Dear design office,

We rent training equipment to clubs and schools, and we want our own floor-standing table tennis ball launcher. It takes loose balls and fires them at a player, with speed, spin and direction set by a program. Our machines are wheeled across hall floors every week and used by people who never read the instructions, four hours a day, 200 days a year. We would take 2,000 a year.

It uses ITTF balls (40 mm, 2.7 g) and holds at least 80 in its hopper. It should fire 30 to 75 a minute at up to 18 m/s, with topspin, backspin or sidespin to either side. It must aim 20° to each side, 15° down and 30° up. At 60 balls a minute it must be able to move 40° sideways or 20° in elevation between two balls.

The table is 760 mm high. By hand, the user sets a level shot anywhere from 100 to 250 mm above it, and that height must hold with 100 N pressing down on top of the stand. The machine stands within 600 x 500 mm, weighs no more than 16 kg and doesn't tip on a 10° slope.

It runs on 230 V, rated at 200 W, with our stock cords (C13 end), and has to pass EN 60335-1. Our control box has a four-pin GX16 socket and needs 24 V and RS-485. If a dented ball gets stuck, our staff must have it out within ten minutes, with hand tools.

We can pay 900 euros apiece, tooling included. The maker is a plastics and light metalwork shop. It has no press line for sheet metal, and each machine is put together by hand at a bench.

Regards,
Head of equipment

---

### What a shot demands

A 2.7 g ball at 18 m/s carries only 0.5 x 0.0027 x 18² = 0.44 J. The hard parts are moving the aim between balls, bringing balls to a head that moves in three directions, and surviving rough users.

### Balls wait low, so the head stays light

A hopper above the head would feed by gravity. But 80 balls need about 5 litres, so the bowl would sit well over a metre up, where it is awkward to fill and makes a narrow machine top-heavy. I put the hopper's rim at 551 mm and push the balls up through the column. The price is a queue: about 1.1 m of path holds some 27 balls that stay in the machine.

### Two wheels on a barrel that rolls

One wheel against a fixed pad throws a ball at half its rim speed. A 50 mm wheel would then need 36 m/s, or 13,750 rpm. Two 50 mm wheels do it at a normal motor speed: at 8,000 rpm the rims run at 20.9 m/s, which leaves 14% for slip. Unequal speeds give spin, and rolling the barrel through 190° turns the spin's axis.

Each aluminium hub weighs about 44 g and stores about 3 J, so a shot takes some 7% of the pair's energy. The motors give 0.028 N m x 838 rad/s = 23 W each and restore it in about 10 ms. That is why plain brushed 540 motors without speed sensors will do, and they suit the price. Slots set the gap between the wheels from 35 to 38 mm.

### Swinging the head between two balls

**Pan.** I estimate the head at 1.5 kg, about 150 mm from the column's axis: 0.034 kg m². Reaching 120°/s in 0.15 s takes 0.47 N m. A 0.26 N m stepper through 5:1 gears holds 1.3 N m, and I count on 0.6 N m in motion. A 40° move takes 0.48 s. Two 50 x 65 x 7 bearings, 15 mm apart, carry the head's 2 N m as about 140 N each, against a rating of 6.1 kN.

**Pitch.** The head's weight, about 90 mm ahead of the axis, asks for 1.3 N m all the time. A stepper on spur gears would have to stay energised, and the head would drop when switched off. A one-start worm with a 4.8° lead angle locks itself. With a 20-tooth wheel and a 12-tooth pinion on a 60-tooth sector, the ratio is 100:1, and the drive gives 1.8 N m at 60°/s.

**Roll.** The wheels balance each other. Inertia takes 0.0018 kg m² x 14 rad/s² = 0.03 N m and bush friction about 0.12 N m, so 0.35 N m is ample. Pan and roll share one design of ring gear, idler and pinion, which saves tools.

None of the three axes has an encoder; each finds home with a sensor.

### A bend that moves

Between the column and the barrel the balls turn through 110° at the lowest pitch and 55° at the highest. The inner wall of a smooth 50 mm hose bent at 70 mm radius must shorten by 25/70 = 36%, and it would fold into the ball's way. An open coil of 2.5 mm wire at 4.7 mm pitch simply closes up on that side. Its bore stays at 45 mm.

### Pushing balls without denting them

A 130 mm rotor with four pockets carries balls round a 43 mm duct. At 75 a minute it turns at 19 rpm; the worm gear motor manages 24. Its rated 1.8 N m is 33 N at the pocket and its peak of 3 N m is 56 N, enough to dent a ball caught by a rotor tip. So the duct's outer wall at the inlet is a spring steel leaf that gives way, and the motor's current is limited. Bevel gears drive a stirrer in the hopper from the same shaft.

### Height set with one hand

A 52 mm tube slides in a 57 mm tube, and a second, thinner pair of posts keeps the turret from twisting. A 35 N gas spring in the posts carries most of the weight when the clamp is open. About 20 N on the winged lever at 60 mm gives 1.2 N m, or 1 kN in its M6 bolt. Two jaws at a friction of 0.15 then hold at least 300 N.

### Staying upright

The four castors stand wide at both ends, on an 8 mm steel plate that puts mass near the floor. I put the centre of mass about 70 mm ahead of the column's axis, and at worst as far forward as the rotor. With the castors trailing inwards, at least 153 mm then remain to the front tipping line, 141 mm to those at the sides and 139 mm to the rear one. That passes 10° if the centre of mass lies below 139 / tan 10° = 788 mm.

At 15.4 kg, or 151 N, the same levers mean that a push at head height, 1 m up, tips the machine at 23 N forwards and at 21 N sideways or backwards. With the front castors 71 mm further back and only 78 mm to each side, 82 mm would remain at the front, and 12 N would do. With the castors turned out and the centre of mass at 70 mm, a forward push can reach about 38 N. The column then sees 38 N x 0.75 m, plus 2 N m from the head: 31 N m, which is only 9 MPa in the lower tube. Two aluminium clamp halves pass it to the steel cabinet, not to the plastic duct.

### Shapes the shop can make

At 2,000 a year, covers, duct, hopper and turret are injection moulded, with walls of 2 to 3 mm and draft. Glass-filled nylon goes into the turret and the wheel motors' carriers, clear polycarbonate into the duct, so that a stuck ball shows once the shell is off. Without a press line, the cabinet band, head bracket and cheeks are laser cut, and bent where needed. Barrels, wheel hubs and slide bushes are turned. The column is stock tube, sawn to length.

### Mains, boards and moving leads

A fused, switched C14 inlet feeds an enclosed 24 V, 200 W supply. All loads at their limits take 7.2 A, or 173 W. The steel band is earthed, the inlet's tabs sit in a boot, and the shells are V0 grade. One lead climbs beside the post with spare length for the travel. A loom and two wheel leads hang in loose loops from turret to head, with ties and a grip to take their pull.

### On the bench, and on site

Chassis, pan drive and head are each built separately, then joined. The base goes first, then the cabinet, column, turret and head; the shells and hopper close it. For a dented ball, five screws free both shells and two more open a hatch at the foot of the duct. The mains plug must be out first.

### Against the brief

- **80 balls:** to be tested. The bowl holds about 5.2 litres, some 85 balls level and about 100 heaped.
- **30 to 75 a minute:** met by the rotor, which can reach 96; how reliably its pockets fill is to be tested.
- **18 m/s:** to be tested; the rims reach 20.9 m/s.
- **Spin:** met in direction, with 190° of roll; at 18 m/s slip may leave none, and faster motors would be needed. A half turn takes at least 1.5 s, so not every change fits between two balls.
- **Aim:** met, with 25° to each side, 20° down and 35° up.
- **Moves between balls:** met by calculation, 0.48 s for pan and about 0.5 s for 20° of pitch.
- **Height:** met, 82 to 282 mm above the table. Lowering it fully shortens the queue by five balls, so the feeder must run back first. Nothing does that yet: the clamp needs a switch to start it and a lock without power.
- **100 N on the stand:** met by calculation when new, with 300 N of grip; creep of the nylon jaws is to be tested and may call for disc springs. On the muzzle the same load puts 16 N m / 0.03 m = 530 N on one pinion tooth and would probably ruin it, so the pitch drive needs a slip clutch.
- **Floor space:** met, 528 x 452 mm with the cord's coupler in and the castors turned out.
- **Mass:** to be weighed; the estimate is 15.4 kg.
- **10° slope:** to be tested. A light shove at the head still tips the machine, and that stays open: the buyer must be asked to allow a wider or heavier base. In a school hall, a machine that tips at 12 N would be worse still, so the front castors stand 300 mm ahead of the column and 300 mm apart. By calculation it then takes 21 N at head height in the weakest directions. The shove that the machine withstands in each direction, and the column under its 31 N m, are still to be tested.
- **230 V, cord and control box:** met: C14 inlet, 100 to 240 V supply, four-pin GX16 socket with 24 V and RS-485.
- **200 W:** to be tested. The loads take up to 173 W, and the supply's own losses come on top; below 87% efficiency the current limits must fall.
- **EN 60335-1:** to be tested. There is no emergency stop, only the mains switch; whether one is wanted must be asked. A test finger reaches the wheels 25 mm inside the muzzle, so the barrel must be longer.
- **Duty:** to be tested. Motor brushes will wear, and their life must be checked against 800 h a year; each wheel motor is held by two screws.
- **Stuck ball in ten minutes:** to be tested; seven screws.
- **900 euros:** not costed; quotes are still needed. Shared gears, open-loop steppers, plain wheel motors and stock tube serve it; 27 moulded plastic designs work against it.

Accuracy is the other trade-off. Gear play of about 0.8° in pan, still to be measured, moves a ball 38 mm at the far end of the table. The barrel's short bushes can add up to 0.5°. The buyer must say what spread is allowed; bushes set further apart would reduce it.

design.py (build123d, millimetres) builds the pieces and their assembly, and ends with product, the parts list, where each made piece names the folder of its shop programs. Its other words: bodies: what moves as one, the first standing still; joins: how the copies of a body hold; joints: a tree, each at 0 in the pose drawn; after: joints that move first; holds_by: the pair that keeps a setting, or hand, or load; flexible: thin and springy; stops: copies that meet at the end of a range; couples: gears, screws, belts and cables; cables: drawn only; order: each copy with the way it comes from, and how far; show: about six seconds of the product at work; bends: pressed aside as the other moves; in_place: wound, tied or threaded where it sits; yearly: how many are made in a year; spec: the ratings, loads, sizes and flows of such a product; lead: screwed in along its way; drives: what moves each axis; tools: tool points with their payload. Part 1 of 5:

FILE: design.py
"""Table tennis robot with a two-wheel head: height by hand; pan, pitch and roll by steppers; rotor feeder."""

from functools import cache
from math import acos, atan, atan2, cos, degrees, hypot, pi, radians, sin, tan

from build123d import *
from build123d.topology import topo_explore_connected_faces


# ---------------------------------------------------------------- common sizes
DRAFT, PIN_DRAFT, SHUT_DRAFT, SEAT_L = 1, 0.6, 3, 7
WALL, THIN_WALL, STOUT_WALL = 2.5, 2, 3
ROOT_R = 1  # at the foot of a moulded boss or collar; walls meet with a radius of half their thickness
PASSAGE = 42  # least bore for the ITTF 40 mm ball
CLEAR = {2.2: 2.5, 2.9: 3.2, 3: 3.4, 3.5: 3.9, 3.9: 4.3, 4: 4.5, 5: 5.5, 6: 6.6}  # clearance hole of each screw
PILOT = {2.2: 1.7, 2.9: 2.3, 3.5: 2.8, 3.9: 3}  # core hole of each tapping screw
LUG_W = 5.6  # a moulded lug that takes a 2.9 tapping screw
INSERT_D, INSERT_L = 5, 6  # brass insert M4
CLINCH = {4: (5.4, 7.9, 2), 5: (6.4, 8.7, 2), 6: (8.7, 11, 4)}  # clinch nuts: hole, diameter, height
BARB = 0.35  # height of a turned snap bead
MODULE, PRESSURE_ANGLE = 1, 20
BACKLASH, IDLER_BACKLASH, BEVEL_BACKLASH = 0.05, 0.1, 0.15  # taken off hobbed, moulded and cast teeth
DOG = {3: (2, 1.5), 4: (2.5, 2)}  # ISO 4028 dog points: diameter, length
PAN_POSE, PITCH_POSE = 8, 2.5

# ---------------------------------------------------------------- base
BASE_TOP, BASE_H = 85, 25
BASE_HALF = [(-126, -62, 200), (-115, -207, 20), (-51, -207, 24), (-57, -63, 62), (266, -63, 30), (270, -180, 24), (330, -180, 28)]  # x, y, radius
PLATE_T, PLATE_INSET, PLATE_DROP, PLATE_CHAMFER = 8, 6, 16, 0.5  # steel plate under the base
BASE_RIB_Y, BASE_RIBS = 20, [(-84, 160), (60, 61), (229, 61), (300, 135)]  # cross ribs: x, half length
BASE_BOLTS = [(x, s * BASE_RIB_Y) for x in (-102, 243) for s in (-1, 1)]
BASE_SLEEVE = 10  # steel sleeves take the base bolts' preload
LEG_SCREWS, LEG_RECESS = [(x, s * y) for x, y in ((-84, 137), (-113, 72), (300, 113)) for s in (-1, 1)], 2.4
CASTORS = [(-88, -174, -70), (300, -150, -128), (300, 150, 180), (-88, 174, 180)]  # x, y, the way the wheels trail
CASTOR_D, CASTOR_W, CASTOR_TYRE, CASTOR_H, CASTOR_TRAIL, CASTOR_STEM = 50, 48, 16.5, 61, 19, 10

# ---------------------------------------------------------------- cabinet
CAB_X0, CAB_X1, CAB_TOP, CAB_NOSE_R, CAB_CORNER_R = -122.5, 263, 299, 50, 8
BAND_T, BAND_HALF, BAND_FOOT = 1.5, 36, 32
SHELL_LAP, SHELL_PROUD, SHELL_FACE, SHELL_EDGE_R = 2, 1.6, 51, 7
PANEL_FOOT, PANEL_FACE, PANEL_SLOPE = 47, 60, 33
PANEL = [(-121.5, 50, 0), (180, 50, 0), (243, 112, 45), (256, 170, 45), (191, 281, 24), (-121.5, 281, 16)]  # x, z, radius
BADGE_AT, BADGE_BOSS_D, BADGE_SLOPE, BADGE_FACE = (120, 233), 114, 12, 67
BADGE_OD, BADGE_ID, BADGE_H, BADGE_PEGS, MEDAL_D = 90, 73, 3, 3, 56
VENT_AT, VENT_SLOT, VENT_PITCH, VENT_COUNT = (-69, 155), (14, 2.6), (17, 6), (4, 18)
LABELS = [(-37, 241, 62, 18), (143, 123, 86, 29)]  # recesses: x, z, width, height
SHELL_SCREWS, SHELL_TIE = [(-106, 284), (52, 258), (248, 236), (205, 110), (-22, 94)], 70
CHASSIS_Y, CHASSIS_T, CHASSIS_FLANGE = 32, 2, 19
CHASSIS_Z0, CHASSIS_Z1, CHASSIS_SCREW_Z, CHASSIS_SCREW_Y = 118, 245, (135, 228), 22
CHASSIS_TOP, CHASSIS_X1, CHASSIS_SCREW_HOLE = 296, 222, 5.5  # the wide holes let the mast centre the chassis
WIRE_CLIPS, CLIP_HOLE, CLIP_REACH = [(-42, 126), (-52, 160)], 4, 7  # mains and 24 V: x, z
INLET_Z, INLET_CUT = 140, (27.5, 47.5)  # IEC 60320 C14 with switch and fuse
SOCKET_Y, SOCKET_Z, SOCKET_D = -4, 218, 16  # GX16 socket of the control box
EARTH_Y, EARTH_Z = -20, 185
SUPPLY_X, SUPPLY_SIZE, SUPPLY_HOLES, SUPPLY_TAP = 76, (159, 97, 30), (117, 77), 3.5
BOARD_T, BOARD_STANDOFF = 1.6, 10
MAIN_BOARD_AT, MAIN_BOARD, MAIN_BOARD_HOLES = (-75, 222), (76, 100), (68, 92)

# ---------------------------------------------------------------- deck and columns
DECK_X0, DECK_HALF, DECK_TOP = -107, 32.5, 350
DECK_SCREWS = [(-47, -16), (-47, 16), (62, 0), (138, 14)]
LEAD_AT, LEAD_HOLE, LEAD_GRIP = (-72, 22), 8, (11.1, 10)  # way of the column lead; hole and flats for its strain relief
NECK_X, POST_X, POST_FOOT = 182, -83, 10
LOWER_TUBE, UPPER_TUBE, TUBE_WALL = 57, 52, 1.5
LOWER_POST, UPPER_POST, LOWER_POST_WALL = 32, 25, 2
LINER, LINER_Z0, LINER_Z1 = 45, 258, 600
SOCKET_FLOOR, LOWER_TUBE_TOP, UPPER_TUBE_Z0 = 274, 651, 476
MAST_CLAMP, MAST_GAP, MAST_BOLT_X, MAST_BOLT_HOLE, MAST_SCREW_AT = (84, 30, 20), 4, 35, 6, (27, 23)
GAS_ROD, GAS_TUBE, GAS_TUBE_L, GAS_STROKE, GAS_STUD = 6, 15, 368, 210, 18  # gas spring in the posts
LOWER_POST_TOP, RISE, DROP = 528, 42, 158  # the height's travel up and down
GUIDE_H, GUIDE_SPIGOT, TUBE_GUIDE_SEAT, POST_GUIDE_SEAT = 6, 12, 49.5, 22.5
GROOVE_Z, GROOVE_W, GROOVE_DEPTH = 9, 4, 0.4  # takes a slide bush's barb
COLLAR_H, COLLAR_LIP, COLLAR_OD, COLLAR_EAR, COLLAR_SCREW_X = 27, 3, 64, 56, 44
EAR_T, EAR_GAP, EAR_BEAD, EAR_BLEND = 4, 3, 6.8, 4
PINCH_SPACER = 2.5  # keeps the pinch screw from folding the ears
CLAMP_SLEEVE, CLAMP_H, CLAMP_EAR_T, CLAMP_BOLT_X, CLAMP_BOLT_Z, CLAMP_INSERT_D = 22, 24, 7.5, 21, 12, 8
CLAMP_PLAY, CLAMP_CUT = 0.2, (2.5, 5)  # a cross cut frees the jaws from the bonded sleeve
LEVER_DISC_AT, LEVER_DISC_D = (34, -8), 66
LEVER_WINGS = [(-52, -14, 4), (-44, -22, 4), (-6, -10, 0), (22, -10, 0), (31, 22, 0), (48, 44, 4), (38, 52, 4), (-48, -5, 4)]
LEVER_BACK, LEVER_FRONT = 34, 44
LEVER_SCREWS = [(-21, 1), (16, -12), (54, -22), (40, 14), (30, 35)]

# ---------------------------------------------------------------- feeder
ROTOR_X, ROTOR_Z, ROTOR_D, ROTOR_W, POCKETS = 128, 205, 130, 8, 4
FEED_R, ELBOW_R, DUCT_BORE, DUCT_TOP, DUCT_X1, NECK_FLOOR = NECK_X - ROTOR_X, 60, 43, 296.5, 222, 282
CHAMBER, HUB_D, HUB_KNURL_D, ROTOR_SHAFT, ROTOR_FLAT, SOCKET_SLIT = 5, 12, 14, 8, 7, 0.5
FEED_BEARING, FEED_BEARING_Z, FEED_SEAT = (12, 21, 5), 6, 21.1
FEED_FACE, FEED_MOTOR_MID, FEED_MOTOR_HOLES, FEED_PILOT = 14.5, -11, (48, 30), 13
DUCT_SCREWS = [(-27, 160), (36, 240), (188, 145), (NECK_X - 32, 288)]
TUBE_SCREWS = [(-30, 266), (30, 266), (NECK_X + 32, 288)]
HATCH, HATCH_SCREWS = [(-50, 101), (188, 101), (142, 181), (38, 189)], [(10, 128), (154, 124)]  # opens the foot of the duct, where a dented ball comes to lie
DUCT_PEGS = [(40, 215), (146, 277), (52, 181.5), (135, 121.5)]  # two for the near channel, two for the hatch
INLET_PAD_R, INLET_PAD_ANGLE, INLET_PAD, INLET_WINDOW = 83.5, -30, 10, (189, 196)
INLET_LEAF_T, INLET_LEAF_W, INLET_LEAF_L, INLET_LEAF_R, INLET_KNEE, INLET_BEND, INLET_PRELOAD = 0.5, 20, 110, 2, 7, 28.6, 6
INDEX_AT, COUNT_AT = (88, 237), (NECK_X, ROTOR_Z)  # the ball sensor looks into the pocket that is being filled
BEVEL_TEETH, BEVEL_FACE = (40, 16), 7
SENSOR_D, SENSOR_L, SENSOR_BOSS = 5, 20, 8
SENSOR_SEATS = [(INDEX_AT, CHAMBER), (COUNT_AT, DUCT_BORE / 2)]  # place, and the height of the wall's inside there

# ---------------------------------------------------------------- hopper and stirrer
STIR_Y, STIR_D, STIR_FLAT, STIR_TOP = -18, 6, 5.5, 441
FINGER_Z, FINGER_D, FINGER_WIRE, FINGER_REACH = 448, 8, 1.2, 70  # sweeps across the throat
STIR_HUB_D, STIR_HUB_L, STIR_HUB_SEAT = 16, 27, 10
STIR_POST_D, STIR_POST_H, STIR_SPIGOT = 26, 26, 14
NECK_TUBE, NECK_WALL, NECK_TOP = 50, 2, 380
HOPPER_SPIGOT = 30
NECK_COLLAR_D, NECK_COLLAR_H, NECK_COLLAR_BORE = 62, 20, 50.3
HOPPER_ROWS = [  # z, rear x, front x, half width, corner radius
    (537, 59, 355, 101, 66), (519, 60, 353, 99.5, 66), (501, 61, 349, 98, 66), (484, 63, 338, 95.5, 65), (468, 66, 316, 92, 64), (453, 71, 287, 85, 62),
    (440, 80, 260, 75, 58), (429, 98, 239, 61, 51), (419, 124, 224, 46, 42), (411, 144, 215, 35, 33), (405, 154, 210, 28, 27)]
HOPPER_LIP, RIM_H, RIM_W, RIM_PROUD = 548.5, 14, 17, 5

# ---------------------------------------------------------------- turret; heights from the casing's rim
TURRET_Z, CASING_X0, CASING_R, CASING_H, STUB_H = 878, -106, 41, 53, 13
TUBE_SEAT, POST_SEAT, SEAT_R, END_CHAMFER = -44.5, -30, 0.6, 0.5  # the tubes' chamfered ends clear the seats' round corners
BAY_R, BAY_W, HOME_ANGLE = 58, 20, 55
HOME_R, PAN_STOP_ANGLES = 49, (36, 51)
TRAY_X0, TRAY_X1, TRAY_HALF, TRAY_H, GUSSET_X = -147, -40, 45, 19, -20
TURRET_SCREWS = [(x, s * 27.5) for x in (-93, -51) for s in (-1, 1)]
COVER_SCREWS = [(x, s * 39.5) for x in (-139, -50) for s in (-1, 1)]
LOOM_HOLES = [(-64, -25, 8), (-80, -26, 4.5), (-38, 24, 4.5), (-68, 21, 7)]  # loom, upper wheel, lower wheel, column lead: x, y, diameter
LOOM_D, WHEEL_LEAD_D, COLUMN_LEAD_D = 7, 3.5, 6
COVER_FLANGE, COVER_STEP, COVER_TOP, COVER_STEP_X, COVER_HALF = 26, 62, 92, -117, 35
COVER_VENT_AT, COVER_VENT, COVER_SLOTS = (-80, 75), (56, 20), 10
COVER_LABEL_AT, COVER_LABEL = (-93.5, 44), (90, 31)  # recess for the label
SIDE_FIXING, SIDE_PILOT_DEPTH = (-15, -5), 7  # a screw through each side of the casing: x, z
PAN_BEARING, PAN_BEARING_Z, TOWER_D, PAN_SEAT, PAN_SEAT_CORED = (50, 65, 7), (-13, 2), 70, 64.92, 64
PAN_COLLAR_D, PAN_COLLAR_Z0, PAN_COLLAR_SEAM, PAN_COLLAR_Z1, SPIGOT_D, SPIGOT_TOP = 73, 10, 30, 42, 66, 53
TURRET_STANDOFF, TURRET_BOARD, TURRET_BOARD_X = 40, (80, 63), -87
FLAG_T, FLAG_W, FLAG_H, FLAG_Z, FLAG_FLAT, FLAG_R = 1.2, 12, 22, 12, 35.5, 55

# ---------------------------------------------------------------- gears and steppers
PINION_TEETH, PINION_SHIFT, PINION_W, PINION_BORE = 12, 0.4, 7, 4.97
IDLER_TEETH, RING_TEETH, SECTOR_TEETH, GEAR_W = 34, 60, 60, 6
IDLER_AT = MODULE * (RING_TEETH + IDLER_TEETH) / 2
MOTOR_AT = IDLER_AT + MODULE * ((IDLER_TEETH + PINION_TEETH) / 2 + PINION_SHIFT)
PITCH_PINION_R, PITCH_PINION_ANGLE = MODULE * ((SECTOR_TEETH + PINION_TEETH) / 2 + PINION_SHIFT), -18
WORM_D, WORM_L, WORM_TEETH, WORM_Z, WORM_SHAFT_L = 12, 16, 20, 22.5, 35  # one start, 4.8 degrees: it locks itself
WORM_BUSH_D, WORM_BUSH_PILOT, THRUST_BEARING = 10, 16, (5, 12, 4)
WORM_ANGLE, WORM_ANGLE_Y, WORM_FACE_X = (25, 40, 3), (-20, 22), 49  # foot, upright, wall
WORM_SCREWS, PLATE_SCREWS = [(28.5, 17), (39, 17)], [(57, -18), (57, 18)]
RING_LAND, RING_HUB_D, RING_L, RING_SCREW_Z = 1.5, 56, 26.5, 20
RING_PIN_HOLE, RING_PIN_Z, RING_PIN_ANGLES, RING_SCREW_ANGLES = 2.98, 11, (15, 165), (225, 315)
IDLER_HUB, IDLER_BORE, SHOULDER = 2.5, 5.05, 10
NEMA, NEMA_HOLES, NEMA_PILOT, NEMA_SHAFT = 42.3, 31, 22, 5  # NEMA 17 face
NEMA_14, NEMA_14_HOLES = 35, 26  # NEMA 14 face, with the same pilot and shaft
PAN_MOTOR, PITCH_MOTOR, ROLL_MOTOR = (34, 24), (28, 22), (20, 12)  # length of body and shaft

# ---------------------------------------------------------------- neck; places from the pitch axis
PIVOT_X, PIVOT_Z = 52, 1000
CHEEK_IN, CHEEK_T, CHEEK_SCREW_X, CHEEK_SCREW_Z = 28, 5, 12, 925
CHEEK_OUT, CHEEK_FOOT = CHEEK_IN + CHEEK_T, TURRET_Z + PAN_COLLAR_Z1 - PIVOT_Z
CHEEK = [(10, 28, 4), (-78, -76, 2), (-78, CHEEK_FOOT, 1), (-21, CHEEK_FOOT, 1), (-10, -50, 40), (3, -35, 15), (20, -28, 6)]
NEAR_NOSE, FAR_NOSE = [(19, 8, 8)], [(40, -4, 8), (37, 14, 8)]
CHEEK_SCREWS = [(s * CHEEK_SCREW_X - PIVOT_X, CHEEK_SCREW_Z - PIVOT_Z) for s in (-1, 1)]
TRIM = [(-84, CHEEK_FOOT + 0.3, 4.5), (-27, CHEEK_FOOT + 0.3, 4.5), (6, 2, 9)]
TRIM_H, TRIM_SLOPE, TRIM_PEGS, PEG_D = 6, 25, [(-15, -33), (-44, -62)], 3
SECTOR_SPAN, SECTOR_W, SECTOR_SCREWS = (-51, 33), 4, [(5, 13), (4, -14)]
PITCH_RANGE, PITCH_STOP_R, PAN_RANGE, ROLL_RANGE = (-20, 35), 31, 25, (-185, 5)
COIL_R, COIL_BEND_R, COIL_OD, COIL_WIRE, COIL_TURNS = 82, 70, 50, 2.5, 33.25
COIL_SEAT, COIL_SEAT_L = 23.5, 12

# ---------------------------------------------------------------- head; x along the barrel from the pitch axis
BRACKET_T, WEB_X, BRACKET_HALF_H = 2, 65.5, 24
BUSH_FLANGE, BUSH_L, PIVOT_D = 1, 4, 6
BRACKET_OUT = CHEEK_OUT + SHOULDER - BUSH_FLANGE - 0.1
WEB_FRONT = WEB_X + BRACKET_T
ROLL_STOP_Z, ROLL_HOME_AT, PITCH_HOME_AT = 38, (18, 32), (17, 13)
BARREL_D, BARREL_X0, MUZZLE_X, WINDOW, WINDOW_R = 47, 44, 160, (34, 18), 5
REAR_BARREL_D, REAR_BARREL_X0, REAR_FLANGE_D, REAR_FLANGE_T, REAR_PCD, REAR_PILOT = 55, 31, 67, 5, 61, 54
ROLL_BUSH_D, ROLL_BUSH_L = 50, 6
SIDE_BOX = [(18, -27), (25, -34), (73, -34), (80, -27), (80, 35), (73, 42), (25, 42), (18, 35)]
SIDE_BOX_DEPTH, SIDE_VENT_AT, SIDE_VENT = 43, (51, 6), (40, 31)
SIDE_SCREWS = [(x, z) for x in (30, 68) for z in (-27.5, 35.5)]
WELL_HALF = 4.6  # screw wells of the pitch and roll covers, at the rim
SIDE_LOOM_X, SIDE_LOOM_HOLE, SIDE_LEAD_AT, SIDE_LEAD_HOLE = 46, 10, (56, -27.8), 6.5
ROLL_BOX_Z0, ROLL_BOX_Z1, ROLL_BOX_HALF, ROLL_BOX_X0, ROLL_BOX_X1 = 36, 95.5, 30, 20, 84  # depths under the barrel's axis
ROLL_SCREWS = [(42.5, -23.5), (42.5, 23.5)]
LID_BOSS_Z, LID_BOSS_D, LID_BOSS_H = 64, 36, 2.5
PLUG_Y, PLUG_PEGS, ROLL_LEAD_AT = -25, (56, 80), (43, -8)
WHEEL_X, WHEEL_Y, WHEEL_D, WHEEL_W, WHEEL_HUB_D = 123, 43, 50, 15, 40
LAUNCH_D, LAUNCH_L, LAUNCH_SHAFT, LAUNCH_HOLES, LAUNCH_FACE, GAP_TRAVEL = 35.8, 50, 3.175, 25, 11, 1.5  # 540 motor face
CARRIER_D, CARRIER_Z0, CARRIER_Z1, SADDLE_HALF, SADDLE_Z = 68, 28, 31, 26, 22
CARRIER_SCREW_X, GUARD_SCREW_R, GUARD_ANGLE, GUARD_Z0 = (7, 17), 29.5, 95, -8
CAN_D, CAN_TOP, CAN_LEAD_Z, CAN_LEAD_ANGLE = 47, 69, 64.3, 225
LEAF_T, LEAF_W, LEAF_R, LEAF_KNEE, LEAF_NOSE, LEAF_HOLE_X = 0.3, 5, 1.5, -12.5, 6, -17.5


# ================================================================ modelling helpers
def rounded(corners):
    """A closed outline through (x, y) or (x, y, radius)."""
    with BuildSketch() as outline:
        Polygon(*[c[:2] for c in corners], align=None)
        for x, y, r in (c for c in corners if c[2:] and c[2]):
            fillet(outline.vertices().sort_by_distance((x, y, 0))[0], r)
    return outline.sketch


def oblong(x0, x1, y0, y1, r=0):
    return rounded([(x0, y0, r), (x1, y0, r), (x1, y1, r), (x0, y1, r)])


def disc(d, at=(0, 0)):
    with BuildSketch() as outline:
        with Locations(at):
            Circle(d / 2)
    return outline.sketch


def inset(outline, by):
    with BuildSketch() as smaller:
        add(outline)
        offset(amount=-by, kind=Kind.INTERSECTION)
    return smaller.sketch


def drafted(outline, z0, z1, slope=DRAFT, edge=0):
    """The outline at z0, extruded to z1 with its sides leaning in by slope and the far edge rounded."""
    with BuildPart() as block:
        with BuildSketch(Plane.XY.offset(z0)):
            add(outline)
        extrude(amount=z1 - z0)
        if slope:
            sides = block.faces().sort_by(Axis.Z)[1:-1]
            draft(sides, Plane((0, 0, z0), z_dir=(0, 0, z1 - z0)), slope)
        if edge:
            fillet(block.faces().sort_by(Axis.Z)[-1 if z1 > z0 else 0].edges(), edge)
    return block.part


def level(part, z):
    """The largest flat face at height z."""
    return part.faces().filter_by(Plane.XY).filter_by_position(Axis.Z, z - 0.01, z + 0.01).sort_by(SortBy.AREA)[-1]


def roots(part, z):
    """The edges where bosses rise from the flat face at height z."""
    return [edge for wire in level(part, z).inner_wires() for edge in wire.edges()]


def inside_corners(part):
    """The edges where two faces meet in a notch."""
    def notch(edge):
        middle = edge @ 0.5
        normals = [Face(face).normal_at(middle) for face in topo_explore_connected_faces(edge, part)]
        across = normals[0] - normals[-1]
        return across.length > 0.5 and part.solid().is_inside(middle + across * 0.05)
    return part.edges().filter_by(notch)


def room(outline, blocks):
    """The inside of a thin-walled box, less blocks that are joined to its wall, with every corner rounded."""
    with BuildSketch() as free:
        add(inset(outline, THIN_WALL))
        add(blocks, mode=Mode.SUBTRACT)
        fillet(free.vertices(), THIN_WALL)
    return free.sketch


def turned(profile, arc=360):
    """A solid of revolution about z through (diameter, z)."""
    with BuildPart() as body:
        with BuildSketch(Plane.XZ):
            Polygon(*[(d / 2, z) for d, z in profile], align=None)
        revolve(axis=Axis.Z, revolution_arc=arc)
    return body.part


def peg(d, z0, z1, slope=PIN_DRAFT):
    """A boss or core pin of diameter d at z0 that tapers towards z1."""
    return turned([(0, z0), (d, z0), (d - 2 * abs(z1 - z0) * tan(radians(slope)), z1), (0, z1)])


def boss(d, z0, z1, floor=0.5):
    """A peg that rises with a rounded root from a face at z0; its foot reaches that far into the floor."""
    foot, sunk, tip = d / 2 + ROOT_R + 0.1, z0 - floor * (1 if z1 > z0 else -1), d / 2 - abs(z1 - z0) * tan(radians(PIN_DRAFT))
    with BuildPart() as body:
        with BuildSketch(Plane.XZ):
            add(rounded([(0, sunk), (foot, sunk), (foot, z0), (d / 2, z0, ROOT_R), (tip, z1), (0, z1)]))
        revolve(axis=Axis.Z)
    return body.part


def rod(d, z0, z1):
    return peg(d, z0, z1, 0)


def blind_hole(d, depth):
    """What a drill leaves under z = 0: full size to that depth, then its point."""
    return turned([(0, 0), (d, 0), (d, -depth), (0, -depth - 0.3 * d)])


def tube(od, bore, z0, z1):
    return turned([(bore, z0), (od, z0), (od, z1), (bore, z1)])


def seat(outline, z0, z1):
    """A moulded bore that grips: straight from z0, then opening towards z1."""
    knee = z0 + (SEAT_L if z1 > z0 else -SEAT_L)
    with BuildPart() as core:
        add(drafted(outline, z0, knee, 0))
        add(drafted(outline, knee, z1, -DRAFT))
    return core.part


def facing(at, way):
    """The place of a screw, pin or hole whose z axis points that way."""
    return Location(Plane(at, z_dir=way))


def polar(r, angle):
    return r * cos(radians(angle)), r * sin(radians(angle))


def radial(r, angle, z):
    return facing((*polar(r, angle), z), (*polar(1, angle), 0))


def grid(width, height, x=0, y=0):
    return [(x + i * width / 2, y + k * height / 2) for i in (-1, 1) for k in (-1, 1)]


def flatted(d, flat):
    """Section of a D shaft, its flat towards +x."""
    with BuildSketch() as outline:
        Circle(d / 2)
        with Locations((flat, 0)):
            Rectangle(d, d, mode=Mode.SUBTRACT)
    return outline.sketch


def half_tooth(teeth, r, shift=0, backlash=BACKLASH):
    """Half the angle of an involute tooth at radius r."""
    pressure, pitch_r = radians(PRESSURE_ANGLE), MODULE * teeth / 2
    roll = acos(min(1, pitch_r * cos(pressure) / r))
    thick = MODULE * (pi / 2 + 2 * shift * tan(pressure)) - backlash
    return degrees(thick / (2 * pitch_r) + tan(pressure) - pressure - tan(roll) + roll)


@cache
def toothed(teeth, shift=0, backlash=BACKLASH):
    """Outline of a spur gear with a tooth on +x."""
    root, tip = MODULE * (teeth / 2 + shift - 1.25), MODULE * (teeth / 2 + shift + 1)
    flank = [polar(r, half_tooth(teeth, r, shift, backlash)) for r in (root, (root + tip) / 2, tip)]
    with BuildSketch() as tooth:
        with BuildLine():
            upper, lower = ThreePointArc(*flank), ThreePointArc(*[(x, -y) for x, y in flank])
            Line(upper @ 1, lower @ 1)
            Polyline(upper @ 0, (root - 1, 0), lower @ 0)
        make_face()
    with BuildSketch() as outline:
        Circle(root)
        with PolarLocations(0, teeth):
            add(tooth.sketch)
    return outline.sketch


def bevel_gap(teeth, mate):
    """The room between two teeth of a bevel gear whose apex is the origin and whose body lies above it."""
    cone, reach = atan2(teeth, mate), MODULE * hypot(teeth, mate) / 2
    virtual = teeth / cos(cone)
    flank = []
    for h in (-1.25, -0.5, 0.2, 0.9, 1.6):
        r = MODULE * (virtual / 2 + h)
        flank.append((MODULE * h, r * radians(180 / virtual - half_tooth(virtual, r, 0, BEVEL_BACKLASH)) + (BEVEL_BACKLASH / 2 if h > -1 else 0)))  # a fuller root gives the die its draft
    along = Vector(sin(cone), 0, cos(cone))
    heel = Plane(along * reach, x_dir=(cos(cone), 0, -sin(cone)), z_dir=along)
    section = [heel.from_local_coords(p) for p in flank + [(h, -w) for h, w in flank[::-1]]]
    toe, back = ([p * k for p in section] for k in (0.55, 1.2))
    sides = [(toe[k - 1], toe[k], back[k], back[k - 1]) for k in range(len(section))]
    return Solid(Shell([Face(Wire.make_polygon(corners)) for corners in (toe, back, *sides)]))


def cone_point(teeth, mate, k, h):
    """Diameter and height of a point h above a bevel gear's pitch cone, at k of its length."""
    cone, reach = atan2(teeth, mate), MODULE * hypot(teeth, mate) / 2
    return 2 * k * (reach * sin(cone) + h * cos(cone)), k * (reach * cos(cone) - h * sin(cone))


# ================================================================ base
def base_outline():
    return rounded(BASE_HALF + [(x, -y, r) for x, y, r in BASE_HALF[::-1]])


def make_base():
    with BuildPart() as base:
        add(drafted(base_outline(), -BASE_H, 0, 2, edge=5))
        add(drafted(inset(base_outline(), STOUT_WALL), -BASE_H, -STOUT_WALL, 2, edge=2), mode=Mode.SUBTRACT)
        for s in (-1, 1):  # ribs that stand on the steel plate
            add(drafted(oblong(BASE_BOLTS[0][0], BASE_RIBS[-1][0], s * BASE_RIB_Y - 1.1, s * BASE_RIB_Y + 1.1), -2, -PLATE_DROP, PIN_DRAFT))
        for x, half in BASE_RIBS:
            add(drafted(oblong(x - 1.1, x + 1.1, -half, half), -2, -PLATE_DROP, PIN_DRAFT))
        for places, d in ((BASE_BOLTS, BASE_SLEEVE + 0.1), (LEG_SCREWS, CLEAR[4])):
            with Locations(*places):
                add(peg(d + 6.5, -2, -PLATE_DROP))
                add(peg(d + 0.35, -PLATE_DROP, 0), mode=Mode.SUBTRACT)
        with Locations(*LEG_SCREWS):
            add(peg(8.2, 0, -LEG_RECESS), mode=Mode.SUBTRACT)
        with Locations(*grid(*SUPPLY_HOLES, SUPPLY_X)):
            Hole(CLEAR[3] / 2)
    return base.part


def base_plate_blank():
    """The plate as the laser cuts it, with ways for the driver to the power supply's screws."""
    with BuildSketch() as blank:
        add(inset(base_outline(), PLATE_INSET))
        with Locations(*grid(*SUPPLY_HOLES, SUPPLY_X)):
            Circle(5, mode=Mode.SUBTRACT)
    return blank.sketch


def make_base_plate():
    with BuildPart() as plate:
        with BuildSketch():
            add(base_plate_blank())
        extrude(amount=PLATE_T)
        chamfer(plate.edges().filter_by(Plane.XY), PLATE_CHAMFER)
        for places, d in (([c[:2] for c in CASTORS], CASTOR_STEM), (BASE_BOLTS, CLEAR[6]), (LEG_SCREWS, 4)):
            with Locations(*places):
                Hole(d / 2)
    return plate.part


# ================================================================ cabinet; side pieces lie in x, z and face -y
MAST_Z = CAB_TOP - BAND_T - MAST_CLAMP[2] / 2
MAST_BOLTS, MAST_SCREWS = [(s * MAST_BOLT_X, MAST_Z) for s in (-1, 1)], grid(2 * MAST_SCREW_AT[0], 2 * MAST_SCREW_AT[1])


def deck_holes():
    """What passes through the band's top: x, y, diameter. Only the deck screws' holes are pilots."""
    return [(0, 0, LOWER_TUBE + 0.4), (NECK_X, 0, NECK_TUBE + 2.4), (POST_X, 0, CLEAR[6]), (ROTOR_X, STIR_Y, STIR_SPIGOT),
            *[(x, y, PILOT[3.9]) for x, y in DECK_SCREWS], *[(x, y, MAST_BOLT_HOLE) for x, y in MAST_SCREWS]]


def two_flats(d, across):
    with BuildSketch() as outline:
        Circle(d / 2)
        Rectangle(2 * d, across, mode=Mode.INTERSECT)
    return outline.sketch


def make_cabinet_band():
    with BuildPart() as band:
        with BuildSketch(Plane.XZ):
            outer = rounded([(CAB_X0, BASE_TOP, CAB_CORNER_R), (CAB_X1, BASE_TOP, CAB_CORNER_R), (CAB_X1, CAB_TOP, CAB_NOSE_R), (CAB_X0, CAB_TOP, CAB_CORNER_R)])
            add(outer)
            add(inset(outer, BAND_T), mode=Mode.SUBTRACT)
            add(oblong(CAB_X0 + BAND_FOOT, CAB_X1 - BAND_FOOT, 0, BASE_TOP + 5), mode=Mode.SUBTRACT)
        extrude(amount=BAND_HALF, both=True)
        with BuildSketch(Plane.XY.offset(CAB_TOP)):
            for x, y, d in deck_holes():
                add(disc(d, (x, y)))
            with Locations(LEAD_AT):
                add(two_flats(*LEAD_GRIP))
        extrude(amount=-BAND_T, mode=Mode.SUBTRACT)
        with Locations(*BASE_BOLTS):
            add(rod(CLINCH[6][0], BASE_TOP, BASE_TOP + BAND_T), mode=Mode.SUBTRACT)
        with BuildSketch(Plane.YZ.offset(CAB_X0)):
            with Locations((0, INLET_Z)):
                RectangleRounded(*INLET_CUT, 1.5)
            add(disc(SOCKET_D + 0.2, (SOCKET_Y, SOCKET_Z)))
            add(disc(CLEAR[4], (EARTH_Y, EARTH_Z)))
        extrude(amount=BAND_T, mode=Mode.SUBTRACT)
        with Locations(*[facing((0, CHASSIS_SCREW_Y, z), (1, 0, 0)) for z in CHASSIS_SCREW_Z]):
            Hole(CHASSIS_SCREW_HOLE / 2)
    return band.part


def chassis_cutouts():
    """Openings in the chassis plate's web, in x, z."""
    with BuildSketch() as cut:
        add(oblong(ROTOR_X - 104, ROTOR_X + 23, ROTOR_Z - 25, ROTOR_Z + 25, 5))
        for places, d in ((grid(*MAIN_BOARD_HOLES, *MAIN_BOARD_AT), 4.2), (DUCT_SCREWS, CLINCH[4][0]), (MAST_BOLTS, CLINCH[5][0]), (WIRE_CLIPS, CLIP_HOLE),
                          ([p for p in SHELL_SCREWS if p[1] > CHASSIS_Z0], 10)):
            with Locations(*places):
                Circle(d / 2)
    return cut.sketch


def make_chassis_plate():
    x0, x1, back, t = CAB_X0 + BAND_T, CAB_X1 - BAND_T, CHASSIS_Y + CHASSIS_T, CHASSIS_T
    with BuildPart() as plate:
        with BuildSketch(Plane.XY.offset(CHASSIS_Z0)):
            add(rounded([(x0, back - CHASSIS_FLANGE), (x1, back - CHASSIS_FLANGE), (x1, back, 2 * t), (x0, back, 2 * t)]))
            add(rounded([(x0 + t, 0), (x1 - t, 0), (x1 - t, CHASSIS_Y, t), (x0 + t, CHASSIS_Y, t)]), mode=Mode.SUBTRACT)
        extrude(amount=CHASSIS_Z1 - CHASSIS_Z0)
        with BuildSketch(Plane.XZ.offset(-back)):
            add(rounded([(x0 + 3 * t, CHASSIS_Z1), (CHASSIS_X1, CHASSIS_Z1), (CHASSIS_X1, CHASSIS_TOP, 4), (x0 + 3 * t, CHASSIS_TOP, 4)]))
        extrude(amount=t)
        with BuildSketch(Plane.XZ.offset(-back)):
            add(chassis_cutouts())
        extrude(amount=t, mode=Mode.SUBTRACT)
        with Locations(*[facing((0, CHASSIS_SCREW_Y, z), (1, 0, 0)) for z in CHASSIS_SCREW_Z]):
            Hole(CLINCH[4][0] / 2)
    return plate.part


def shell_outline(by):
    x0, x1, top = CAB_X0 - SHELL_PROUD + by, CAB_X1 + SHELL_PROUD - by, CAB_TOP + SHELL_PROUD - by
    return rounded([(x0, 40 + by), (x1, 40 + by), (x1, top, CAB_NOSE_R + SHELL_PROUD - by), (x0, top, CAB_CORNER_R + SHELL_PROUD - by)])


@cache
def shell_form(by):
    """The side shell as a solid, made smaller by a wall: rim, raised panel and badge boss."""
    with BuildPart() as form:
        add(drafted(shell_outline(by), BAND_HALF - SHELL_LAP, SHELL_FACE - by, 2, edge=SHELL_EDGE_R - by))
        panel = inset(rounded(PANEL), by / cos(radians(PANEL_SLOPE))) if by else rounded(PANEL)
        add(drafted(panel, PANEL_FOOT, PANEL_FACE - by, PANEL_SLOPE, edge=5 - by))
        add(drafted(disc(BADGE_BOSS_D - 2 * by, BADGE_AT), PANEL_FOOT, BADGE_FACE - by, BADGE_SLOPE, edge=4 - by))
        if not by:
            fillet(inside_corners(form.part), STOUT_WALL / 2)
    return form.part


def badge_pegs():
    return [polar((BADGE_OD + BADGE_ID) / 4, 90 + 360 * k / BADGE_PEGS) for k in range(BADGE_PEGS)]


def shell_height(at):
    return PANEL_FACE if rounded(PANEL).face().is_inside(at) else SHELL_FACE


@cache
def side_shell():
    rim = BAND_HALF - SHELL_LAP
    with BuildPart() as shell:
        add(shell_form(0))
        add(shell_form(STOUT_WALL), mode=Mode.SUBTRACT)
        add(drafted(shell_outline(SHELL_PROUD - 0.2), rim, BAND_HALF, 0), mode=Mode.SUBTRACT)  # rebate for the band
        split(bisect_by=Plane((0, BASE_TOP, rim), z_dir=(0, 1, -tan(radians(PIN_DRAFT)))))
        with BuildSketch(Plane.XY.offset(PANEL_FACE)):
            for x, z, width, height in LABELS:
                with Locations((x, z)):
                    RectangleRounded(width, height, 1.5)
        extrude(amount=-0.5, mode=Mode.SUBTRACT)
        with Locations(BADGE_AT):
            add(tube(MEDAL_D + 7, MEDAL_D, BADGE_FACE - 0.8, BADGE_FACE), mode=Mode.SUBTRACT)
            with Locations(*badge_pegs()):
                add(rod(PEG_D, BADGE_FACE - STOUT_WALL, BADGE_FACE), mode=Mode.SUBTRACT)
    return shell.part


def vent_grille():
    with BuildSketch() as grille:
        with Locations(VENT_AT), GridLocations(*VENT_PITCH, *VENT_COUNT):
            Rectangle(*VENT_SLOT)
    return grille.sketch


TIE_SEAT = SHELL_TIE - BAND_HALF + SHELL_LAP


def make_near_shell():
    rim = TIE_SEAT
    with BuildPart() as shell:
        add(side_shell())
        for at in SHELL_SCREWS:  # bosses for brass inserts
            face = shell_height(at)
            with Locations(at):
                add(boss(9.4, face - STOUT_WALL, rim))
                add(turned([(0, rim), (INSERT_D, rim), (INSERT_D, rim + INSERT_L), (4.6, rim + INSERT_L), (4.2, face - STOUT_WALL), (0, face - STOUT_WALL)]), mode=Mode.SUBTRACT)
        with BuildSketch(Plane.XY.offset(PANEL_FACE)):
            add(vent_grille())
        extrude(amount=-STOUT_WALL, mode=Mode.SUBTRACT)
    return shell.part


def make_far_shell():
    rim = BAND_HALF - SHELL_LAP
    with BuildPart() as shell:
        add(side_shell())
        for at in SHELL_SCREWS:
            face = shell_height(at)
            with Locations(at):
                add(boss(12.6, face - STOUT_WALL, rim))
                add(turned([(0, rim), (CLEAR[4], rim), (CLEAR[4], rim + STOUT_WALL), (8.1, rim + STOUT_WALL), (8.6, face), (0, face)]), mode=Mode.SUBTRACT)
        mirror(about=Plane.XY, mode=Mode.REPLACE)
        with BuildSketch(Plane.XY.offset(-PANEL_FACE)):
            add(vent_grille())
        extrude(amount=STOUT_WALL, mode=Mode.SUBTRACT)
    return shell.part


def make_badge_ring():
    with BuildPart() as ring:
        add(turned([(BADGE_ID, 0), (BADGE_OD, 0), (BADGE_OD - 3, BADGE_H), (BADGE_ID + 3, BADGE_H)]))
        fillet(ring.edges().group_by(Axis.Z)[-1], 2)
        with Locations(*badge_pegs()):
            add(rod(PEG_D - 0.4, -STOUT_WALL, 0))
    return ring.part


def deck_outline():
    with BuildSketch() as outline:
        add(rounded([(DECK_X0, -DECK_HALF, 6), (NECK_X, -DECK_HALF), (NECK_X, DECK_HALF), (DECK_X0, DECK_HALF, 6)]))
        add(disc(2 * DECK_HALF, (NECK_X, 0)))
    return outline.sketch


def make_deck():
    height = DECK_TOP - CAB_TOP
    roof = height - STOUT_WALL
    with BuildPart() as deck:
        add(drafted(deck_outline(), 0, height, PIN_DRAFT, edge=1.5))
        add(drafted(inset(deck_outline(), WALL), 0, roof, PIN_DRAFT, edge=WALL / 2), mode=Mode.SUBTRACT)
        with Locations(*DECK_SCREWS):
            add(peg(13.4, height - 1, 0))
        with Locations((POST_X, 0)):
            add(peg(LOWER_POST + 2 * WALL, height, height + POST_FOOT))
        fillet(roots(deck, roof) + roots(deck, height), ROOT_R)
        with Locations(*DECK_SCREWS):
            add(peg(9.2, height, STOUT_WALL), mode=Mode.SUBTRACT)
            Hole(CLEAR[3.9] / 2)
        with Locations((POST_X, 0)):
            add(peg(LOWER_POST + 0.55, roof, height + POST_FOOT), mode=Mode.SUBTRACT)
        for x, y, d in ((0, 0, LOWER_TUBE + 0.4), (NECK_X, 0, NECK_TUBE + 1.6), (ROTOR_X, STIR_Y, STIR_SPIGOT), (*LEAD_AT, LEAD_HOLE)):
            with Locations((x, y)):
                add(rod(d, roof - WALL / 2, height), mode=Mode.SUBTRACT)
    return deck.part


# ================================================================ feeder
def duct(d):
    """The ball's way from the hopper neck round the rotor and up into the tube."""
    low, top = ROTOR_Z - FEED_R, LINER_Z0 - 6
    with BuildPart() as way:
        with BuildLine():
            Line((NECK_X, top), (NECK_X, ROTOR_Z))
            RadiusArc((NECK_X, ROTOR_Z), (ROTOR_X, low), FEED_R)
            Line((ROTOR_X, low), (ELBOW_R, low))
            RadiusArc((ELBOW_R, low), (0, low + ELBOW_R), ELBOW_R)
            Line((0, low + ELBOW_R), (0, top))
        with BuildSketch(Plane((NECK_X, top, 0), x_dir=(0, 0, -1), z_dir=(0, -1, 0))):
            Circle(d / 2)
        sweep()
    return way.part


def upright(x):
    return Location(Plane((x, 0, 0), x_dir=(0, 0, -1), z_dir=(0, 1, 0)))


@cache
def on_pad(along):
    """A point on the face that the inlet leaf is screwed to."""
    return Vector(ROTOR_X, ROTOR_Z) + Vector(polar(INLET_PAD_R, INLET_PAD_ANGLE)) + Vector(polar(along, INLET_PAD_ANGLE + 90))


def on_leaf(along, clear=0):
    """A point on the inlet leaf's inner face, from its knee."""
    return on_pad(INLET_KNEE) + Vector(polar(along, INLET_PAD_ANGLE + 90 + INLET_BEND)) - Vector(clear, 0)


def inlet_window():
    """The opening in the duct's outer wall that the inlet leaf closes, with the pad for its foot and the ledge for its tip."""
    (x, low), far, flat = INLET_WINDOW, DUCT_X1 + 10, lambda p: (p.X, p.Y)
    foot, ledge, tip = on_pad(-INLET_PAD), on_leaf(INLET_LEAF_L - 2), on_leaf(INLET_LEAF_L + 0.5)
    outline = rounded([(x, low, 2), flat(on_leaf(low - on_leaf(0).Y, 0.3)), (*flat(on_pad(INLET_KNEE - 0.6)), 3), flat(foot), (far, foot.Y - INLET_PAD), (far, tip.Y), flat(tip), flat(ledge), (x, ledge.Y, 2)])
    with BuildPart() as window:
        add(drafted(outline, 0, DUCT_BORE, -PIN_DRAFT))
        add(drafted(oblong(x - 0.1, far + 1, low - 0.1, ledge.Y + 0.1, 2), 0, DUCT_BORE, -SHUT_DRAFT))
    return window.part


PAD = Location(Plane(on_pad(0), x_dir=polar(1, INLET_PAD_ANGLE + 90), z_dir=polar(1, INLET_PAD_ANGLE)))
INLET_SCREW_Z, INLET_SCREW_DEPTH = INLET_LEAF_W / 4, 6.5


@cache
def channel_half():
    start, skin, top = LINER_Z0 - 6, DUCT_BORE + 2 * WALL, DUCT_TOP - 2
    with BuildPart() as half:
        add(duct(skin))
        with Locations(upright(0)):  # the liner's socket, and the ledge that the mast stands on
            add(turned([(0, start), (skin, start), (skin + 2, LINER_Z0), (skin + 2, SOCKET_FLOOR - 3), (LOWER_TUBE + 1, SOCKET_FLOOR - 2.5), (LOWER_TUBE + 1, SOCKET_FLOOR - 0.2),
                        (LOWER_TUBE - 2 * TUBE_WALL, SOCKET_FLOOR), (LINER, SOCKET_FLOOR + 0.5), (0, SOCKET_FLOOR + 0.5)]))
        with Locations(upright(NECK_X)):
            add(turned([(0, start), (skin, start), (skin + 2, NECK_FLOOR - 6), (NECK_TUBE + 2 * WALL, NECK_FLOOR - 2), (NECK_TUBE + 2 * WALL, DUCT_TOP), (0, DUCT_TOP)]))
        add(drafted(disc(ROTOR_D + 3 + 2 * WALL, (ROTOR_X, ROTOR_Z)), 0, CHAMBER + WALL, 3))
        with BuildSketch():  # flange
            add(rounded([(-36, 152, 6), (6, 117, 12), (178, 117, 30), (DUCT_X1, 185), (DUCT_X1, top, 4), (142, top, 4), (120, 250), (44, 250, 4), (36, SOCKET_FLOOR - 2, 4), (-36, SOCKET_FLOOR - 2, 4)]))
        extrude(amount=WALL)
        split(bisect_by=Plane.XY)
        fillet(inside_corners(half.part), WALL / 2)
        with Locations(Pos(on_pad(0)) * Rot(0, 0, INLET_PAD_ANGLE)):
            add(drafted(oblong(-INLET_PAD - 1, 1, -LUG_W / 2, LUG_W / 2), 0, INLET_LEAF_W / 2 - 1))
        split(bisect_by=Plane((0, DUCT_TOP, 0), z_dir=(0, -1, -tan(radians(3)))))
        add(duct(DUCT_BORE), mode=Mode.SUBTRACT)
        with Locations(upright(0)):
            add(turned([(0, start), (DUCT_BORE, start), (DUCT_BORE, LINER_Z0 - 0.2), (LINER, LINER_Z0), (LINER, SOCKET_FLOOR - 0.5), (LINER + 2, SOCKET_FLOOR + 1), (0, SOCKET_FLOOR + 1)]), mode=Mode.SUBTRACT)
        with Locations(upright(NECK_X)):
            add(turned([(0, start), (DUCT_BORE, start), (NECK_TUBE - 2 * NECK_WALL, NECK_FLOOR - 0.3), (NECK_TUBE, NECK_FLOOR), (NECK_TUBE, DUCT_TOP - 2), (NECK_TUBE + 1.6, DUCT_TOP), (0, DUCT_TOP)]), mode=Mode.SUBTRACT)
        add(drafted(disc(ROTOR_D + 3, (ROTOR_X, ROTOR_Z)), -1, CHAMBER, 3, edge=WALL / 2), mode=Mode.SUBTRACT)
        add(inlet_window(), mode=Mode.SUBTRACT)
    return half.part


def channel_mouths():
    """Bodies within the walls of the two sockets, on which the mould's halves meet."""
    return [upright(x) * turned([(0, z0), (d + 2.2, z0), (d + 2.2, z1 + 4), (0, z1 + 4)]) for x, d, z0, z1 in ((0, LINER, LINER_Z0 + 4, SOCKET_FLOOR), (NECK_X, NECK_TUBE, NECK_FLOOR + 2, DUCT_TOP))]


def feed_bearing_boss():
    """Seat of a 6801 bearing that opens towards the rotor."""
    od, floor = FEED_SEAT, FEED_BEARING_Z + FEED_BEARING[2]
    return turned([(od, CHAMBER), (od + 4.6, CHAMBER), (od + 5, CHAMBER + WALL), (od + 4.6, floor + THIN_WALL), (od - 3, floor + THIN_WALL), (od - 3, floor), (od, floor)])


def socket_slits():
    """The gaps that let the screws draw the sockets tight on the liner and the neck tube."""
    return [drafted(oblong(x - 50, x + 50, floor - 8, CAB_TOP), 0, SOCKET_SLIT, 5) for x, floor in ((0, LINER_Z0), (NECK_X, NECK_FLOOR))]


def hatch_opening():
    return drafted(rounded(HATCH), 0, DUCT_BORE, -SHUT_DRAFT)


def hatch_block():
    return drafted(inset(rounded(HATCH), 0.2), 0, DUCT_BORE, SHUT_DRAFT)


BEVEL_BACK, BEVEL_SCREW_Z, BEVEL_HUB = (11.5, 20.5), (15, 24), (18.5, 27.5)  # from the apex: wheel, pinion
STIR_BUSH_Z = ROTOR_Z + BEVEL_HUB[1] + 0.1 + BUSH_FLANGE  # flange down, against the pinion's thrust
STIR_LUG_T, STIR_LUG_W, STIR_LUG_H = BUSH_L - BUSH_FLANGE, 20, 14


def make_near_channel(drilled=True):
    with BuildSketch() as lug:  # carries the stirrer's bush above the bevel pinion, between two ribs
        add(oblong(-STIR_LUG_W / 2, STIR_LUG_W / 2, -0.05, STIR_LUG_H, 1))
        add(oblong(WALL - STIR_LUG_W / 2, STIR_LUG_W / 2 - WALL, STIR_LUG_T + 0.05, 2 * STIR_LUG_H, 0.5), mode=Mode.SUBTRACT)
    with BuildPart() as half:
        add(channel_half())
        add(hatch_opening(), mode=Mode.SUBTRACT)
        with Locations((ROTOR_X, ROTOR_Z)):
            add(rod(FEED_SEAT, 0, CHAMBER + WALL), mode=Mode.SUBTRACT)
            add(feed_bearing_boss())
            add(peg(FEED_SEAT + 1.2, CHAMBER, CHAMBER + 1, 45), mode=Mode.SUBTRACT)
        for at, z in SENSOR_SEATS:
            with Locations(at):
                add(peg(9, z + 0.5, z + SENSOR_BOSS))
        fillet(roots(half, CHAMBER + WALL), ROOT_R)
        with Locations((ROTOR_X, STIR_BUSH_Z)):
            add(drafted(lug.sketch, CHAMBER + WALL, 8 - STIR_Y, PIN_DRAFT))
        for places, d in ((DUCT_SCREWS, 4), (TUBE_SCREWS, 3.5)):
            with Locations(*places):
                add(boss(8.6, WALL, 3 * WALL))
                add(peg(CLEAR[d] + 0.2, 0, 3 * WALL), mode=Mode.SUBTRACT)
        with Locations(*DUCT_PEGS[:2]):
            add(rod(PEG_D + 0.1, 0, WALL), mode=Mode.SUBTRACT)
        add(socket_slits(), mode=Mode.SUBTRACT)
        for at, z in SENSOR_SEATS:
            with Locations(at):
                add(rod(SENSOR_D, z + SENSOR_BOSS, z - 1) if drilled else peg(4.2, z + SENSOR_BOSS, z + 1.5), mode=Mode.SUBTRACT)
        if drilled:
            with Locations(facing((ROTOR_X, STIR_BUSH_Z, -STIR_Y), (0, 1, 0))):
                add(rod(STIR_D + 2, -1, STIR_LUG_T + 1), mode=Mode.SUBTRACT)
            with Locations(Pos(0, 0, INLET_SCREW_Z) * PAD):
                add(blind_hole(PILOT[2.9], INLET_SCREW_DEPTH), mode=Mode.SUBTRACT)
    return half.part


def make_duct_hatch():
    with BuildPart() as hatch:
        add(channel_half())
        add(hatch_block(), mode=Mode.INTERSECT)
        with Locations(*HATCH_SCREWS):
            Hole(CLEAR[4] / 2)
        with Locations(*DUCT_PEGS[2:]):
            Hole((PEG_D + 0.1) / 2)
    return hatch.part

def make_far_channel(drilled=True):
    x, inside = ROTOR_X + FEED_MOTOR_MID, FEED_FACE - WALL
    pad = oblong(x - 31.5, x + 31.5, ROTOR_Z - 22.5, ROTOR_Z + 22.5, 8)
    with BuildPart() as half:
        add(channel_half())
        add(drafted(pad, CHAMBER, FEED_FACE))  # seat of the gear motor
        fillet(roots(half, CHAMBER + WALL), ROOT_R)
        add(drafted(inset(pad, WALL), CHAMBER, inside, edge=0.8), mode=Mode.SUBTRACT)
        with Locations((ROTOR_X, ROTOR_Z)):
            add(rod(FEED_PILOT + 0.1, 0, FEED_FACE), mode=Mode.SUBTRACT)
        with Locations(*grid(*FEED_MOTOR_HOLES, x, ROTOR_Z)):
            add(rod(CLEAR[4], inside, FEED_FACE), mode=Mode.SUBTRACT)
        with Locations(*DUCT_SCREWS):  # legs to the chassis plate
            add(boss(9.6, WALL, CHASSIS_Y))
            add(peg(CLEAR[4] + 0.7, 0, CHASSIS_Y), mode=Mode.SUBTRACT)
        with Locations(*TUBE_SCREWS):
            add(boss(7.6, WALL, 12))
            add(peg(PILOT[3.5] + 0.1, 0, 12), mode=Mode.SUBTRACT)
        with Locations(*HATCH_SCREWS):  # bosses for brass inserts
            add(boss(9.6, WALL, INSERT_L + 1))
            add(rod(INSERT_D, 0, INSERT_L + 1), mode=Mode.SUBTRACT)
        with Locations(*DUCT_PEGS):
            add(turned([(0, 0), (PEG_D, 0), (PEG_D, -WALL), (PEG_D - 1, -WALL - 0.5), (0, -WALL - 0.5)]))
        if drilled:
            with Locations(Pos(0, 0, INLET_SCREW_Z) * PAD):
                add(blind_hole(PILOT[2.9], INLET_SCREW_DEPTH), mode=Mode.SUBTRACT)
        mirror(about=Plane.XY, mode=Mode.REPLACE)
    return half.part


def make_inlet_leaf():
    """The duct's outer wall where the balls drop in: it gives way to one that a rotor tip catches, and springs back to its ledge."""
    t, knee = INLET_LEAF_T, Vector(INLET_KNEE, 0)
    tip = knee + Vector(polar(INLET_LEAF_L, -INLET_BEND))
    back = tip + Vector(polar(t, 90 - INLET_BEND))
    with BuildPart() as leaf:
        with BuildSketch(Plane.XZ):
            add(rounded([(-INLET_PAD / 2, 0), (knee.X, 0, INLET_LEAF_R), (tip.X, tip.Y), (back.X, back.Y), (knee.X + t * tan(radians(INLET_BEND / 2)), t, INLET_LEAF_R + t), (-INLET_PAD / 2, t)]))
        extrude(amount=INLET_LEAF_W / 2, both=True)
        with Locations((0, -INLET_SCREW_Z), (0, INLET_SCREW_Z)):
            Hole(CLEAR[2.9] / 2)
    return leaf.part


def star(by=0):
    """Outline of the rotor with its four pockets."""
    with BuildSketch() as outline:
        Circle(ROTOR_D / 2 - by)
        with PolarLocations(FEED_R, POCKETS, start_angle=180 / POCKETS):
            Circle(DUCT_BORE / 2 + by, mode=Mode.SUBTRACT)
        fillet([v for v in outline.vertices() if hypot(v.X, v.Y) > ROTOR_D / 2 - by - 0.5], 3.5 - by)
    return outline.sketch


def make_rotor():
    with BuildPart() as rotor:
        for s in (-1, 1):
            add(drafted(star(), 0, s * ROTOR_W / 2))
            add(drafted(star(WALL), s * ROTOR_W / 2, s * 1.5), mode=Mode.SUBTRACT)
        for s in (-1, 1):
            add(peg(HUB_KNURL_D + 2 * STOUT_WALL, 0, s * ROTOR_W / 2))
        Hole((HUB_KNURL_D - 0.08) / 2)
    return rotor.part


HUB_END = FEED_BEARING_Z + FEED_BEARING[2] + 0.5
ROTOR_HUB = [(HUB_D - 1, -HUB_END), (HUB_D, 0.5 - HUB_END), (HUB_D, -ROTOR_W / 2 - 1.5), (HUB_KNURL_D + 4, -ROTOR_W / 2 - 1.5), (HUB_KNURL_D + 4, -ROTOR_W / 2), (HUB_KNURL_D, -ROTOR_W / 2),
             (HUB_KNURL_D, FEED_BEARING_Z - 0.5), (HUB_KNURL_D - 1, FEED_BEARING_Z), (HUB_D + 0.01, FEED_BEARING_Z), (HUB_D + 0.01, HUB_END - 0.5), (HUB_D - 1, HUB_END)]
ROTOR_HUB_BORE = (ROTOR_SHAFT + 0.08, ROTOR_FLAT + 0.08)


def make_rotor_hub():
    """Steel, knurled where the rotor is pressed on; its D bore slides onto the gear motor's shaft."""
    with BuildPart() as hub:
        add(turned([(0, -HUB_END), *ROTOR_HUB, (0, HUB_END)]))
        add(drafted(flatted(*ROTOR_HUB_BORE), -HUB_END, HUB_END, 0), mode=Mode.SUBTRACT)
    return hub.part


ROTOR_SHAFT_Z0, ROTOR_SHAFT_L = 1.5, 35
ROTOR_SHAFT_FLATS = (HUB_END - ROTOR_SHAFT_Z0, BEVEL_HUB[0] - BEVEL_BACK[0] + WALL)  # their shoulders stop the hub and the bevel wheel


def flatted_shaft(d, across, length, flats):
    """A shaft with a chamfer at z = 0 and a flat at each end."""
    with BuildPart() as shaft:
        add(turned([(0, 0), (d - 1, 0), (d, 0.5), (d, length), (0, length)]))
        for z0, z1 in ((0, flats[0]), (length - flats[1], length)):
            add(drafted(oblong(across - d / 2, d, -d, d), z0, z1, 0), mode=Mode.SUBTRACT)
    return shaft.part


def make_rotor_shaft():
    return flatted_shaft(ROTOR_SHAFT, ROTOR_FLAT, ROTOR_SHAFT_L, ROTOR_SHAFT_FLATS)


def make_bevel_wheel(tapped=True):
    teeth, mate = BEVEL_TEETH
    toe = 1 - 2 * BEVEL_FACE / hypot(teeth, mate)
    (d0, z0), (d1, z1), back = cone_point(teeth, mate, toe, 1), cone_point(teeth, mate, 1, 1), BEVEL_BACK[0]
    with BuildPart() as wheel:
        add(turned([(0, back - WALL), (d0 - 1.5, back - WALL), (d0, z0), (d1, z1), (d1 + 0.3, back), (13.4, back), (13, BEVEL_HUB[0]), (0, BEVEL_HUB[0])]))
        with PolarLocations(0, teeth):
            add(bevel_gap(teeth, mate), mode=Mode.SUBTRACT)
        add(drafted(flatted(ROTOR_SHAFT + 0.04, ROTOR_FLAT + 0.04), back - WALL, BEVEL_HUB[0], -0.8), mode=Mode.SUBTRACT)
        if tapped:
            with Locations(facing((0, 0, BEVEL_SCREW_Z[0]), (1, 0, 0))):
                add(rod(3, 0, ROTOR_SHAFT), mode=Mode.SUBTRACT)
    return wheel.part


def make_bevel_pinion(tapped=True):
    mate, teeth = BEVEL_TEETH
    toe = 1 - 2 * BEVEL_FACE / hypot(teeth, mate)
    (d0, z0), (d1, z1), back = cone_point(teeth, mate, toe, 1), cone_point(teeth, mate, 1, 1), BEVEL_BACK[1]
    with BuildPart() as pinion:
        add(turned([(0, z0), (d0, z0), (d1, z1), (d1 + 0.1, back), (11.6, back), (11.3, BEVEL_HUB[1]), (0, BEVEL_HUB[1])]))
        with PolarLocations(0, teeth, start_angle=180 / teeth):
            add(bevel_gap(teeth, mate), mode=Mode.SUBTRACT)
        add(drafted(flatted(STIR_D + 0.04, STIR_FLAT + 0.04), z0, BEVEL_HUB[1], -0.7), mode=Mode.SUBTRACT)
        if tapped:
            with Locations(facing((0, 0, BEVEL_SCREW_Z[1]), (1, 0, 0))):
                add(rod(3, 0, STIR_D + 1), mode=Mode.SUBTRACT)
    return pinion.part


STIR_Z0, STIR_FLATS = ROTOR_Z + 14, (13.5, STIR_HUB_SEAT)
COLLAR_Z, STIR_HUB_Z = STIR_BUSH_Z + STIR_LUG_T + 0.1, STIR_TOP - STIR_HUB_SEAT


def make_stirrer_shaft():
    return flatted_shaft(STIR_D, STIR_FLAT, STIR_TOP - STIR_Z0, STIR_FLATS)


def make_stirrer_hub():
    bore, finger = STIR_D + 0.1, FINGER_Z - STIR_HUB_Z
    with BuildPart() as hub:
        add(rod(STIR_HUB_D, 0, STIR_HUB_L))
        add(turned([(0, 0), (bore, 0), (bore, STIR_HUB_SEAT), (0, STIR_HUB_SEAT + 0.3 * bore)]), mode=Mode.SUBTRACT)
        with Locations(radial(0, 90, finger)):
            Hole((FINGER_D + 0.1) / 2)
        with Locations(radial(0, 0, STIR_HUB_SEAT / 2)):
            add(rod(4, 0, STIR_HUB_D), mode=Mode.SUBTRACT)
        add(rod(4, finger, STIR_HUB_L), mode=Mode.SUBTRACT)
    return hub.part


def make_stirrer_finger():
    """A close-wound spring with a dipped tip, drawn without its coils"""
    tail, neck = -STIR_HUB_D / 2, FINGER_REACH - FINGER_D / 2
    with BuildPart() as finger:
        add(rod(FINGER_D, tail, FINGER_REACH))
        fillet(finger.edges().sort_by(Axis.Z)[-1], FINGER_D / 2 - 0.5)
        add(rod(FINGER_D - 2 * FINGER_WIRE, tail, neck), mode=Mode.SUBTRACT)
    return finger.part
